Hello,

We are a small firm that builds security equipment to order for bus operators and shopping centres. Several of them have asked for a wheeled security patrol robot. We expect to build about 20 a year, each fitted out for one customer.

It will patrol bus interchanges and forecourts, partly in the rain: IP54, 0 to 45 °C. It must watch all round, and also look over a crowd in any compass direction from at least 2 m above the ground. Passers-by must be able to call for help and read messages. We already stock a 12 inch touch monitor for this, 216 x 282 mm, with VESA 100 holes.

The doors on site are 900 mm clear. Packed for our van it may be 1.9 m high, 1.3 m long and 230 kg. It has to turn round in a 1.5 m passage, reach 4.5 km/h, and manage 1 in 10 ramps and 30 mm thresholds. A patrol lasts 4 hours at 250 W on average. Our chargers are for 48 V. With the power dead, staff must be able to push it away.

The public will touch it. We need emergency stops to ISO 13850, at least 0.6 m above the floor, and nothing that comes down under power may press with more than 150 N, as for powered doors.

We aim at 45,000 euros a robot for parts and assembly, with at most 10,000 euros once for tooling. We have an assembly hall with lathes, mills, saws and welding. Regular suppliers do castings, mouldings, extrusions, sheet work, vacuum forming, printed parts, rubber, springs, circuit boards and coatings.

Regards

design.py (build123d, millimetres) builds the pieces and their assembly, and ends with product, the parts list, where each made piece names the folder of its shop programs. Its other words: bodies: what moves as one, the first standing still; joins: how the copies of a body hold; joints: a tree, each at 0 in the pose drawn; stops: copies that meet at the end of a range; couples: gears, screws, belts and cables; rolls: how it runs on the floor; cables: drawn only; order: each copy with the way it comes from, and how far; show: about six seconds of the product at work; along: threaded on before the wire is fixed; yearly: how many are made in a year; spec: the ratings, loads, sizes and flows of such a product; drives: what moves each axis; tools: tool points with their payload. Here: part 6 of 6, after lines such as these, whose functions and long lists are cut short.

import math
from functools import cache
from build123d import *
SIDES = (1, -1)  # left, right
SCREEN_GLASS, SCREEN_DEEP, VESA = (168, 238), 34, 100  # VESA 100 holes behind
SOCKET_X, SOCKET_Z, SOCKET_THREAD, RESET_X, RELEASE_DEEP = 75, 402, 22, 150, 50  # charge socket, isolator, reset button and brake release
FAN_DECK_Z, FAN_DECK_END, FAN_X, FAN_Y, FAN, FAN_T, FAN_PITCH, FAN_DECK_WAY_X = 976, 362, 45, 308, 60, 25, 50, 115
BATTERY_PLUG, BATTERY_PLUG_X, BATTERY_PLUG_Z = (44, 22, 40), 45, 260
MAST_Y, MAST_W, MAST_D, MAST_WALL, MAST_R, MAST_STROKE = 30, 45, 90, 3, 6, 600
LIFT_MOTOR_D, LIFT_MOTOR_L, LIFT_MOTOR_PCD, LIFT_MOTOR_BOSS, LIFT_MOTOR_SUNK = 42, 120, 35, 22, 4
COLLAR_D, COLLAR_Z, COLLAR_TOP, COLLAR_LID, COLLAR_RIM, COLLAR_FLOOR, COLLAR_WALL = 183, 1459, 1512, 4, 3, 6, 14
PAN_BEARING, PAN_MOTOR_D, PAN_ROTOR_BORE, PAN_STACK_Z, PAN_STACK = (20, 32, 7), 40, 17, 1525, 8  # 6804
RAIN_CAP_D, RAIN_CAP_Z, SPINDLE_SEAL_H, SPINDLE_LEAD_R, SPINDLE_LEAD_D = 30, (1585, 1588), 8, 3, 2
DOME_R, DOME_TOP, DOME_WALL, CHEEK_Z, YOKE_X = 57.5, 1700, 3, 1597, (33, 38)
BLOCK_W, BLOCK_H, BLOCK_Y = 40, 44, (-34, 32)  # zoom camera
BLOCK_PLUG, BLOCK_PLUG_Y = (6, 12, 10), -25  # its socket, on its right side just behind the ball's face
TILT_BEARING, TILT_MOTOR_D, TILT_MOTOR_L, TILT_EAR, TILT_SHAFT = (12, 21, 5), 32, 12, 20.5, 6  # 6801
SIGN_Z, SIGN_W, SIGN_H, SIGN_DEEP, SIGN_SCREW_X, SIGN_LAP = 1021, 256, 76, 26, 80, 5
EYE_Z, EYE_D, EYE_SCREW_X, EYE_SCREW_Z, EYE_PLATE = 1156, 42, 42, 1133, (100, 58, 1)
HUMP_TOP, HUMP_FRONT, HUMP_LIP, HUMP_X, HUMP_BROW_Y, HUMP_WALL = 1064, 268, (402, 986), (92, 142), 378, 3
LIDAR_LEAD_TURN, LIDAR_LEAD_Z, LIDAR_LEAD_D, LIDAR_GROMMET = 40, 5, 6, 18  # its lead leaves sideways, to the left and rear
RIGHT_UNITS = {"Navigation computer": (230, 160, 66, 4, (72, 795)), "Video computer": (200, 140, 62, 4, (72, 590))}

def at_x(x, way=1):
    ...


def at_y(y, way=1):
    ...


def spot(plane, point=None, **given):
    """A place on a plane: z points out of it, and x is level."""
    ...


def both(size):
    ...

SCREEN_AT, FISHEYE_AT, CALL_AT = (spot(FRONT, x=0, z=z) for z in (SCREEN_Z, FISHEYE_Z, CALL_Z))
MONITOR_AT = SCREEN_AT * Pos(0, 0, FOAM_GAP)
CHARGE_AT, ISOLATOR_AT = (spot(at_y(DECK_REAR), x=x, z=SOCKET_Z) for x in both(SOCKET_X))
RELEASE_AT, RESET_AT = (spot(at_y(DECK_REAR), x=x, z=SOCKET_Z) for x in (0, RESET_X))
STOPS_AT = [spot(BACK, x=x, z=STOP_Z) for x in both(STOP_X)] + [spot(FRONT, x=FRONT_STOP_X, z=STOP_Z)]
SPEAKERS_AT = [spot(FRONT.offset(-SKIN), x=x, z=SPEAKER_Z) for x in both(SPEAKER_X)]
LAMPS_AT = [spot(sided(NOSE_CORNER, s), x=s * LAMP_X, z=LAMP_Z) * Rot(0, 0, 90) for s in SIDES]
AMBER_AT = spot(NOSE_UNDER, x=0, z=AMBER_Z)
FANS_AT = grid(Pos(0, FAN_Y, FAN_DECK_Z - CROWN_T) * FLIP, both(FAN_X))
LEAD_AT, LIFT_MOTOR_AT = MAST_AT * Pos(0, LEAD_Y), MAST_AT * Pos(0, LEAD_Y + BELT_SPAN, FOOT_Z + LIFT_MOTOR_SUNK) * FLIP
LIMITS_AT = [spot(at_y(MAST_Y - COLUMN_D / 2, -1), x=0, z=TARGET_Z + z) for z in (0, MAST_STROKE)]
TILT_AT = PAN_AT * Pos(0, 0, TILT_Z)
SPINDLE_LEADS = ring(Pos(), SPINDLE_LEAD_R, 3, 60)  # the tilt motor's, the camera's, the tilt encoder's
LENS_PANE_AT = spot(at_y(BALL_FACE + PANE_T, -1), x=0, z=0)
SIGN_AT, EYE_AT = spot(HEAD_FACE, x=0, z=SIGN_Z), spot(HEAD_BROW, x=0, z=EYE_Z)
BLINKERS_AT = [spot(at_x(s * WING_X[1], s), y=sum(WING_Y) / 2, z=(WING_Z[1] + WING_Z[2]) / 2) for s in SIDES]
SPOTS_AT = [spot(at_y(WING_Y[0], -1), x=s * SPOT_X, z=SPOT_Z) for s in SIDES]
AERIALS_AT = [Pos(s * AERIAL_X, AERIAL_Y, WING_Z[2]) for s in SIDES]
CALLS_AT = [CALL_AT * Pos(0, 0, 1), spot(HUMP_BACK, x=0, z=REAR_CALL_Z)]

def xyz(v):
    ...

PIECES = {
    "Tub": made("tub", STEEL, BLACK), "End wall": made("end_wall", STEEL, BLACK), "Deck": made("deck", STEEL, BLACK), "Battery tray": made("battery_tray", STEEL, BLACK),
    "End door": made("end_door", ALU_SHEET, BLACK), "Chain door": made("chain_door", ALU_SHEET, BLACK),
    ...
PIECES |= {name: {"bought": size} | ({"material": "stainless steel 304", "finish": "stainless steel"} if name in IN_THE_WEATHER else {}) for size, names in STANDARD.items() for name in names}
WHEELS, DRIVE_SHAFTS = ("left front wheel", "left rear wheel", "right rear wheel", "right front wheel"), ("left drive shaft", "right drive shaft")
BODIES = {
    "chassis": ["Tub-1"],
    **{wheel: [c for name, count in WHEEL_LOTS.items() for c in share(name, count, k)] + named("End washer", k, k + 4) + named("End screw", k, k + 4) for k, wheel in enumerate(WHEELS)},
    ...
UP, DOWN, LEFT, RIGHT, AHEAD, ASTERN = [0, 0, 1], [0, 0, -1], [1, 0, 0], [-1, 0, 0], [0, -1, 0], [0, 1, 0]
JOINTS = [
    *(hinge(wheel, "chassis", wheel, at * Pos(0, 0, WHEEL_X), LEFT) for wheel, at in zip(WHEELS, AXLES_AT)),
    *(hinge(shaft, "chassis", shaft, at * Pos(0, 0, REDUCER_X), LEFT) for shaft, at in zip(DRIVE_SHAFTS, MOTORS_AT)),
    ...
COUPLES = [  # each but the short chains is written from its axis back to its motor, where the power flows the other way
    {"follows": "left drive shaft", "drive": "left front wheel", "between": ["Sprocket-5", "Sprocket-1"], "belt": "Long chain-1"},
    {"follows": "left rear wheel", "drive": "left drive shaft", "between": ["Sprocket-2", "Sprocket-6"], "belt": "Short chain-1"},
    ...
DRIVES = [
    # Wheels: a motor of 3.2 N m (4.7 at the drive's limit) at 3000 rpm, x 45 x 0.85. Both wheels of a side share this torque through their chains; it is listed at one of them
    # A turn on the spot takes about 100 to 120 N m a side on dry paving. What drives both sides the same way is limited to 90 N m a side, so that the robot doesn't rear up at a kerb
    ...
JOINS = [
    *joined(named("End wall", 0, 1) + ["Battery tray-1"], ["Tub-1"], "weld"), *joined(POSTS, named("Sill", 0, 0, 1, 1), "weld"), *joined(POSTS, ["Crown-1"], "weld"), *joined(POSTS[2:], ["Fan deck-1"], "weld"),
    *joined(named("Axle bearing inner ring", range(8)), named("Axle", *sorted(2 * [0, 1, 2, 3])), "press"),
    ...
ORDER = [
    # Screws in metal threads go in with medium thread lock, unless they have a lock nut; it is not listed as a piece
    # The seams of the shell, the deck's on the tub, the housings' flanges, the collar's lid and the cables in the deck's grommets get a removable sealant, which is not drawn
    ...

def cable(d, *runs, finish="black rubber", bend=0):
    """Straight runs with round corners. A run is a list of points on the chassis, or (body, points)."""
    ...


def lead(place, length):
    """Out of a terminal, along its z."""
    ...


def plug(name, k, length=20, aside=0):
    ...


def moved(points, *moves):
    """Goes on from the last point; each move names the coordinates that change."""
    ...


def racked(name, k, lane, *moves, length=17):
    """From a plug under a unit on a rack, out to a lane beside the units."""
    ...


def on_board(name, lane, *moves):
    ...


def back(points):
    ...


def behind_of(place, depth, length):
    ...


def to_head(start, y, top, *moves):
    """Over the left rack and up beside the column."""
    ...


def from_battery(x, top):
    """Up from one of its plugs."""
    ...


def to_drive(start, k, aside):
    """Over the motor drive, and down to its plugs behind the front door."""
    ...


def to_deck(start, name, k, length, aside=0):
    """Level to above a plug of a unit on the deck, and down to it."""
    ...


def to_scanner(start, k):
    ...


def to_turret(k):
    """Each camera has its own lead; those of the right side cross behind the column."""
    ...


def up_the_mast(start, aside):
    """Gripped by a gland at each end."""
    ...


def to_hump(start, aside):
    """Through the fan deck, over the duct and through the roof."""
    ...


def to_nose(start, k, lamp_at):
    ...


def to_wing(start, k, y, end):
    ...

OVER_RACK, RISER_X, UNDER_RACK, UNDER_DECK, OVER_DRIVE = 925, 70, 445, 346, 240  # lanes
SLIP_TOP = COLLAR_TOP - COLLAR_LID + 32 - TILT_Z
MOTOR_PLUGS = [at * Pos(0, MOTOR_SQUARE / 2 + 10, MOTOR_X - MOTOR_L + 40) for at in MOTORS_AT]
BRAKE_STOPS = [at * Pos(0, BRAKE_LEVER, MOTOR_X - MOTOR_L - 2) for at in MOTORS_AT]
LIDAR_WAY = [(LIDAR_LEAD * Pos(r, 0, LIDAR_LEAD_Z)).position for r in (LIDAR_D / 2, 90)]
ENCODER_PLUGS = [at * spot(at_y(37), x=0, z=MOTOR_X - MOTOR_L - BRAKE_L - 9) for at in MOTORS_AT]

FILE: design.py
TILT_LEADS = [[(TILT_AT * Pos(p)).position for p in way] for way in (
    *([(x, y, SLIP_TOP), (x, y, -62), (46, y, -62), (46, y, -TILT_MOTOR_D / 2)] for x, y, _ in (s.position for s in SPINDLE_LEADS[::2])),
    [(-SPINDLE_LEAD_R, 0, SLIP_TOP), (-SPINDLE_LEAD_R, 0, -62), (-46, 0, -62), (-46, 0, -35), (-49, 0, -20), (-49, 0, 0)],
    [(-BLOCK_W / 2 - 1.8, 0, 0), (-BLOCK_W / 2 - 1.8, BLOCK_PLUG_Y + BLOCK_PLUG[1] / 2, 0)])]

# Rails
#   48 V, 60 A, 10 mm2: battery, main fuse, isolator; from there to the contactor and motor drive (2 x 37 A peak in the motors, 50 A at most from the battery) and to the fuse block; both back to the battery
#   48 V, 2 x 15 A, 2.5 mm2: fuse block to both converters
#   58 V, 10 A from the charger, 2.5 mm2: socket, charge relay, the battery's charge port (20 A fuse). It works with the isolator off, and the socket is dead without a charger
#   24 V, 15 A, 2.5 mm2 to the branch fuses; from there 0.75 mm2 behind 5 A at most: computers 45 and 40 W, lift drive 50, amplifier 40, network switch 31, safety relay with the contactor's coil 8
#   12 V, 15 A, 2.5 mm2 to the branch fuses; from there likewise: lamp board 42 W, camera drive 40 at most, screen 12, lidar 8, router 7, scanner 2 and, on its fuse, inertial unit 0.5
#   54 V PoE, 60 W, from the network switch: six turret cameras, head camera and fisheye, 25 W in all, each on its own lead. The motor drive makes its brakes' 24 V
# Drivers and inputs
#   wheel motors, their brakes and encoders: motor drive; lift motor, encoder and limit switches: lift drive; both on the navigation computer's CAN, with the inertial unit
#   pan motor and encoder: camera drive; tilt motor and zoom camera: camera drive, through the slip ring
#   all three stop buttons, both call buttons, the scanner's near field, the brake release and the charge relay: safety relay, which takes the torque off the motor drive and the lift drive,
#   lets the brakes fall and opens the contactor until the reset button is pressed
#   lamps, blinkers, text sign, fans and the call buttons' make contacts: lamp board; loudspeakers: amplifier; aerials and satellite antenna: router
# From the battery to the motor drive and the fuse block the cables are single cores; every other one carries its own return
# They are tied to the racks and posts every 150 mm; the ties are not drawn
CABLES = [
    # 48 V
    cable(8, to_deck(from_battery(9 - BATTERY_PLUG_X, 435), "Main fuse", 2, 30), finish="orange plastic"),
    cable(8, moved(plug("Main fuse", 0, 30), {"x": SOCKET_X, "y": 455, "z": SOCKET_Z}) + behind_of(ISOLATOR_AT, 46, 0)[:1], finish="orange plastic"),
    cable(8, to_deck(lead(ISOLATOR_AT * spot(at_y(9.5), x=0, z=-38), 40), "Contactor", 1, 65), finish="orange plastic"),
    cable(8, to_drive(moved(plug("Contactor", 0, 42), {"z": UNDER_DECK - 3}, {"y": 170, "z": UNDER_DECK}, {"x": -30, "y": -170}), 1, -10), finish="orange plastic"),
    cable(8, to_drive(moved(from_battery(BATTERY_PLUG_X + 9, UNDER_DECK), {"y": 170}, {"x": 30, "y": -170}), 1, 10)),
    cable(8, to_deck(moved(from_battery(BATTERY_PLUG_X - 9, 435), {"x": 95.5, "y": 400}), "Fuse block", 2, 35)),
    cable(8, to_deck(moved(lead(ISOLATOR_AT * spot(at_x(-9.5, -1), y=0, z=-30), 34), {"y": 470, "z": 455}), "Fuse block", 1, 40), finish="orange plastic"),
    cable(6, moved(plug("Fuse block", 0, 25, 3.5), {"x": 177.5, "z": 425}, {"y": 20}) + plug("Converter 24 V", 2)[:1], finish="orange plastic"),
    cable(6, moved(plug("Fuse block", 0, 55.5, -3.5), {"x": 177.5, "z": 425}) + plug("Converter 12 V", 2)[:1], finish="orange plastic"),
    # Charging
    cable(7, to_deck(moved(behind_of(CHARGE_AT, 36, 25), {"x": -118, "y": 440, "z": 470}), "Charge relay", 1, 35), finish="orange plastic"),
    cable(7, to_deck(moved(from_battery(-BATTERY_PLUG_X - 9, 440), {"x": -70, "y": 400}), "Charge relay", 0, 35), finish="orange plastic"),
    # Wheel motors with their brakes, encoders, and the Bowden cables that release the brakes by hand
    *(cable(10, to_drive(moved(lead(at, 45), {"y": -170}), 1 - side, 0)) for at, side in zip(MOTOR_PLUGS, SIDES)),
    *(cable(5, to_drive(moved(lead(at, 30), {"x": -120 * side, "y": -170}), 1 - side, -12 * side)) for at, side in zip(ENCODER_PLUGS, SIDES)),
    *(cable(5, moved(behind_of(RELEASE_AT * Pos(4 * side, 0), RELEASE_DEEP, 30), {"y": 385, "z": at.position.Z}, {"y": at.position.Y}) + [at.position], finish="grey plastic", bend=40)
      for at, side in zip(BRAKE_STOPS, SIDES)),
    # Stop circuit
    *(cable(4, to_deck(behind_of(at, 44, 30), "Safety relay", 1 - side, 53)) for at, side in zip(STOPS_AT, (-1, 1))),
    cable(4, to_deck(moved(behind_of(STOPS_AT[2], 44, 30), {"x": 110, "y": -200, "z": 520}, {"y": 380}), "Safety relay", 0, 32, 4)),
    cable(3, to_deck(moved(behind_of(CALL_AT * Pos(0, -3), 25, 30), {"x": 100, "y": -150}, {"z": 500}, {"y": 420}), "Safety relay", 1, 20, 4)),
    cable(3, to_deck(moved(behind_of(RESET_AT, 26, 20), {"y": 470, "z": 420}), "Safety relay", 0, 64)),
    cable(3, to_deck(moved(lead(RELEASE_AT * spot(at_y(9.5), x=0, z=-25), 16)), "Safety relay", 2, 64)),
    cable(3, to_deck(moved(plug("Charge relay", 2, 35), {"z": 425}, {"x": 85, "y": 200}), "Safety relay", 2, 14, 4)),
    to_scanner(moved(plug("Safety relay", 2, 26, -4), {"z": 480}, {"y": 0}), 1),
    cable(3, to_deck(moved(plug("Safety relay", 1, 14), {"z": 425}), "Contactor", 2, 16)),
    cable(4, to_drive(moved(plug("Safety relay", 0, 38), {"x": 90}, {"z": UNDER_DECK}, {"y": 170}, {"x": 60, "y": -170}), 1, 3)),
    cable(3, moved(plug("Safety relay", 1, 26, -4), {"z": 440}, {"x": 204, "y": 400}, {"y": 75, "z": 460}) + back(racked("Lift drive", 1, 204))),
    # 24 V
    cable(6, racked("Converter 24 V", 1, 222, length=20) + back(racked("Branch fuses", 0, 222, length=20))),
    cable(4, to_deck(racked("Branch fuses", 0, 240, {"y": 400, "z": 480}), "Safety relay", 1, 23)),
    *(cable(5, racked("Branch fuses", 0, 210 + 6 * k, {"y": 295 + 8 * k}, {"x": -235 - 8 * k}) + back(racked(name, 2, -235 - 8 * k))) for k, name in enumerate(RIGHT_UNITS)),
    *(cable(4, racked("Branch fuses", 0, 210 + 6 * k) + back(racked(name, 1, 210 + 6 * k))) for k, name in enumerate(("Lift drive", "Amplifier", "Network switch"))),
    # 12 V
    cable(6, racked("Converter 12 V", 1, 222, length=20) + back(racked("Branch fuses", 1, 222, length=20))),
    *(cable(4, racked("Branch fuses", 2, 222 + 6 * k) + back(racked(name, 1, 222 + 6 * k))) for k, name in enumerate(("Router", "Lidar interface"))),
    cable(4, racked("Branch fuses", 2, 210) + back(on_board("supply", 210))),
    cable(4, racked("Branch fuses", 2, 234, {"y": -170, "z": 640}) + back(behind_of(MONITOR_AT * Pos(15, 0), SCREEN_DEEP, 50))),
    to_scanner(racked("Branch fuses", 2, 246), 0),
    cable(4, to_deck(racked("Branch fuses", 2, 240, {"y": -150, "z": 440}), "Inertial unit", 0, 18)),
    # CAN, Ethernet, sound and video
    cable(4, to_drive(racked("Navigation computer", 2, -250, {"y": -200, "z": 440}, {"x": -90}, {"z": 320}), 1, -3)),
    cable(3, racked("Navigation computer", 2, -236, {"y": -155, "z": 430}, {"x": 0}, {"z": 374}) + back(plug("Inertial unit", 1))[1:]),
    cable(4, racked("Navigation computer", 1, -230, {"y": -150}, {"x": 222}) + back(racked("Lift drive", 0, 222))),
    cable(3, racked("Navigation computer", 0, -230, {"y": 295}, {"x": 216}) + back(on_board("serial", 216))),
    *(cable(5, racked(name, 0, -238 - 8 * k, {"y": 300 + 8 * k, "z": 766}, {"x": 210}) + back(racked("Network switch", 2, 210))) for k, name in enumerate(RIGHT_UNITS)),
    *(cable(5, racked(name, 2, 210) + back(racked("Network switch", 0, 210))) for name in ("Router", "Lidar interface")),
    cable(3, racked("Video computer", 1, -230, {"y": -145, "z": 676}, {"x": 228}) + back(racked("Amplifier", 0, 228))),
    cable(5, racked("Video computer", 2, -250, {"y": -170, "z": 640}) + back(behind_of(MONITOR_AT * Pos(-15, 0), SCREEN_DEEP, 50))),
    *(cable(3, racked("Amplifier", 2, 240, {"y": -170, "z": 480}) + back(behind_of(at, 34, 25))) for at in SPEAKERS_AT),
    cable(4, racked("Network switch", 0, 246, {"y": -170, "z": 560}) + back(behind_of(FISHEYE_AT, 40, 40))),
    to_scanner(racked("Network switch", 0, 252), -1),
    # Lift
    cable(5, moved(racked("Lift drive", 2, 216), {"y": 75, "z": UNDER_RACK}, {"x": 90, "y": 117}, {"z": 560}, {"x": 0}) + behind_of(LIFT_MOTOR_AT, LIFT_MOTOR_L, 0)[:1]),
    cable(3, racked("Lift drive", 0, 216, {"y": -145}, {"x": 0, "z": LIMITS_AT[0].position.Z}) + back(lead(LIMITS_AT[0] * Pos(0, 0, 26), 1))[1:]),
    cable(3, to_head(racked("Lift drive", 0, 228), -20, 1060, {"x": 0, "y": -80}, {"z": LIMITS_AT[1].position.Z}) + back(lead(LIMITS_AT[1] * Pos(0, 0, 26), 1))[1:]),
    # Up the mast: a twin spiral cable, Ethernet and 12 V, with a plug at each end; its coil lies above the lead screw and stretches by the stroke. It is drawn straight
    up_the_mast(racked("Network switch", 1, 234), -2.1), up_the_mast(racked("Branch fuses", 2, 228), 2.1),
    cable(2, ("mast", moved(plug("Camera drive", 2, 8), {"z": 1490}, {"x": 0, "y": MAST_Y + 17, "z": 1500}, {"z": PAN_STACK_Z - 4}))),
    cable(1.5, ("mast", moved(plug("Camera drive", 0, 8), {"z": 1490}, {"x": 0, "y": MAST_Y - 17, "z": 1496}, {"z": COLLAR_TOP}))),
    *(cable(2, ("mast", moved([p + (x / 2, 0, 0) for p in plug("Camera drive", 1, 7)], {"x": x, "z": 1488}, {"y": MAST_Y, "z": 1492}, {"z": COLLAR_TOP - COLLAR_LID - 6}))) for x in both(4)),
    *(cable(SPINDLE_LEAD_D, ("yoke", way)) for way in TILT_LEADS[:2]), cable(SPINDLE_LEAD_D, ("yoke", TILT_LEADS[2]), ("camera", TILT_LEADS[3])),
    # Head and turret
    cable(4, to_head(racked("Network switch", 2, 216), 100, 1100, {"y": -60}, {"x": 0, "y": -100, "z": EYE_Z}) + behind_of(EYE_AT, 30, 0)[:1]),
    cable(LIDAR_LEAD_D, to_head(racked("Lidar interface", 0, 222, length=20), 90, 1120, {"x": 54, "y": MAST_Y, "z": 1165}, {"z": 1262}) + back(LIDAR_WAY)),
    *(to_turret(k) for k in range(6)),
    cable(4, to_head(on_board("sign", 234), 70, 1050, {"y": -50}, {"x": 0, "y": -90, "z": SIGN_Z}) + behind_of(SIGN_AT, SIGN_DEEP, 0)[:1]),
    *(to_wing(on_board("blinkers", 240), k, 30, back(behind_of(at, 0, 30))) for k, at in enumerate(BLINKERS_AT)),
    *(to_wing(on_board("spots", 246), k, 20, back(behind_of(at, 0, 30))) for k, at in enumerate(SPOTS_AT)),
    *(to_wing(racked("Router", k, 210), k, 10, back(behind_of(at, 10, 24))) for k, at in enumerate(AERIALS_AT)),
    cable(3, moved(to_hump(racked("Router", 2, 216), 6), {"z": HUMP_TOP - 9})),
    # Lamps, fans and call buttons
    to_nose(on_board("red", 222), 0, LAMPS_AT[1]), to_nose(on_board("blue", 228), 2, LAMPS_AT[0]), to_nose(on_board("amber", 234), 1, AMBER_AT),
    *(cable(2.5, on_board("fans", 210 + 5 * k, {"y": FAN_Y + 60, "z": 900}, {"x": at.position.X}, {"z": at.position.Z - 12}, {"y": FAN_Y + FAN / 2})) for k, at in enumerate(FANS_AT)),
    cable(3, on_board("call button", 252, {"y": -80, "z": 850}, {"x": 150, "y": -160}) + back(behind_of(CALL_AT * Pos(0, 3), 25, 30))),
    *(cable(2.5, moved(to_hump(start, aside), {"z": 1053}, {"x": 28 * side, "y": 338}) + back(lead(CALLS_AT[1] * spot(at_x(-6.5 * side, -side), y=0, z=-20), 21.5)))
      for start, aside, side in ((on_board("call button", 246), -1, 1), (moved(plug("Safety relay", 0, 14), {"z": 700}), -5, -1))),
]

product = {
    "name": "Wheeled security patrol robot",
    "yearly": 20,
    "pieces": PIECES,
    "bodies": BODIES,
    "joins": JOINS,
    "joints": JOINTS,
    "stops": [{"joint": "lift", "at": 0, "between": ["Slider-1", "Stop screw-1"]}, {"joint": "lift", "at": MAST_STROKE, "between": ["Slider-1", "Stop screw-3"]}],
    "couples": COUPLES,
    "rolls": {"along": AHEAD, "wheels": [[wheel, f"Tyre-{k + 1}"] for k, wheel in enumerate(WHEELS)]},  # it also steers, by running its sides at different speeds
    "drives": DRIVES,
    "tools": [{"on": "Camera ball-1", "at": xyz(TILT_AT * LENS_PANE_AT), "payload_kg": 0}],
    "cables": CABLES,
    "order": ORDER,
    "show": [{"move": {"roll": 700}, "seconds": 1.5}, {"light": True, "move": {"lift": MAST_STROKE}, "seconds": 1.5}, {"move": {"pan": 180, "tilt": 60}, "seconds": 1},
             {"move": {"pan": -90, "tilt": -20}, "seconds": 1}, {"move": {"lift": 0, "pan": 0, "tilt": 0, "roll": 0}, "seconds": 1.5}],
    "spec": {"grams": 180000,
             "size": [None, None, DOME_TOP], "volts": 48, "watts": 250, "ip": 54, "run_hours": 4, "use": "vehicle, outdoor", "celsius": [0, 45]},
}
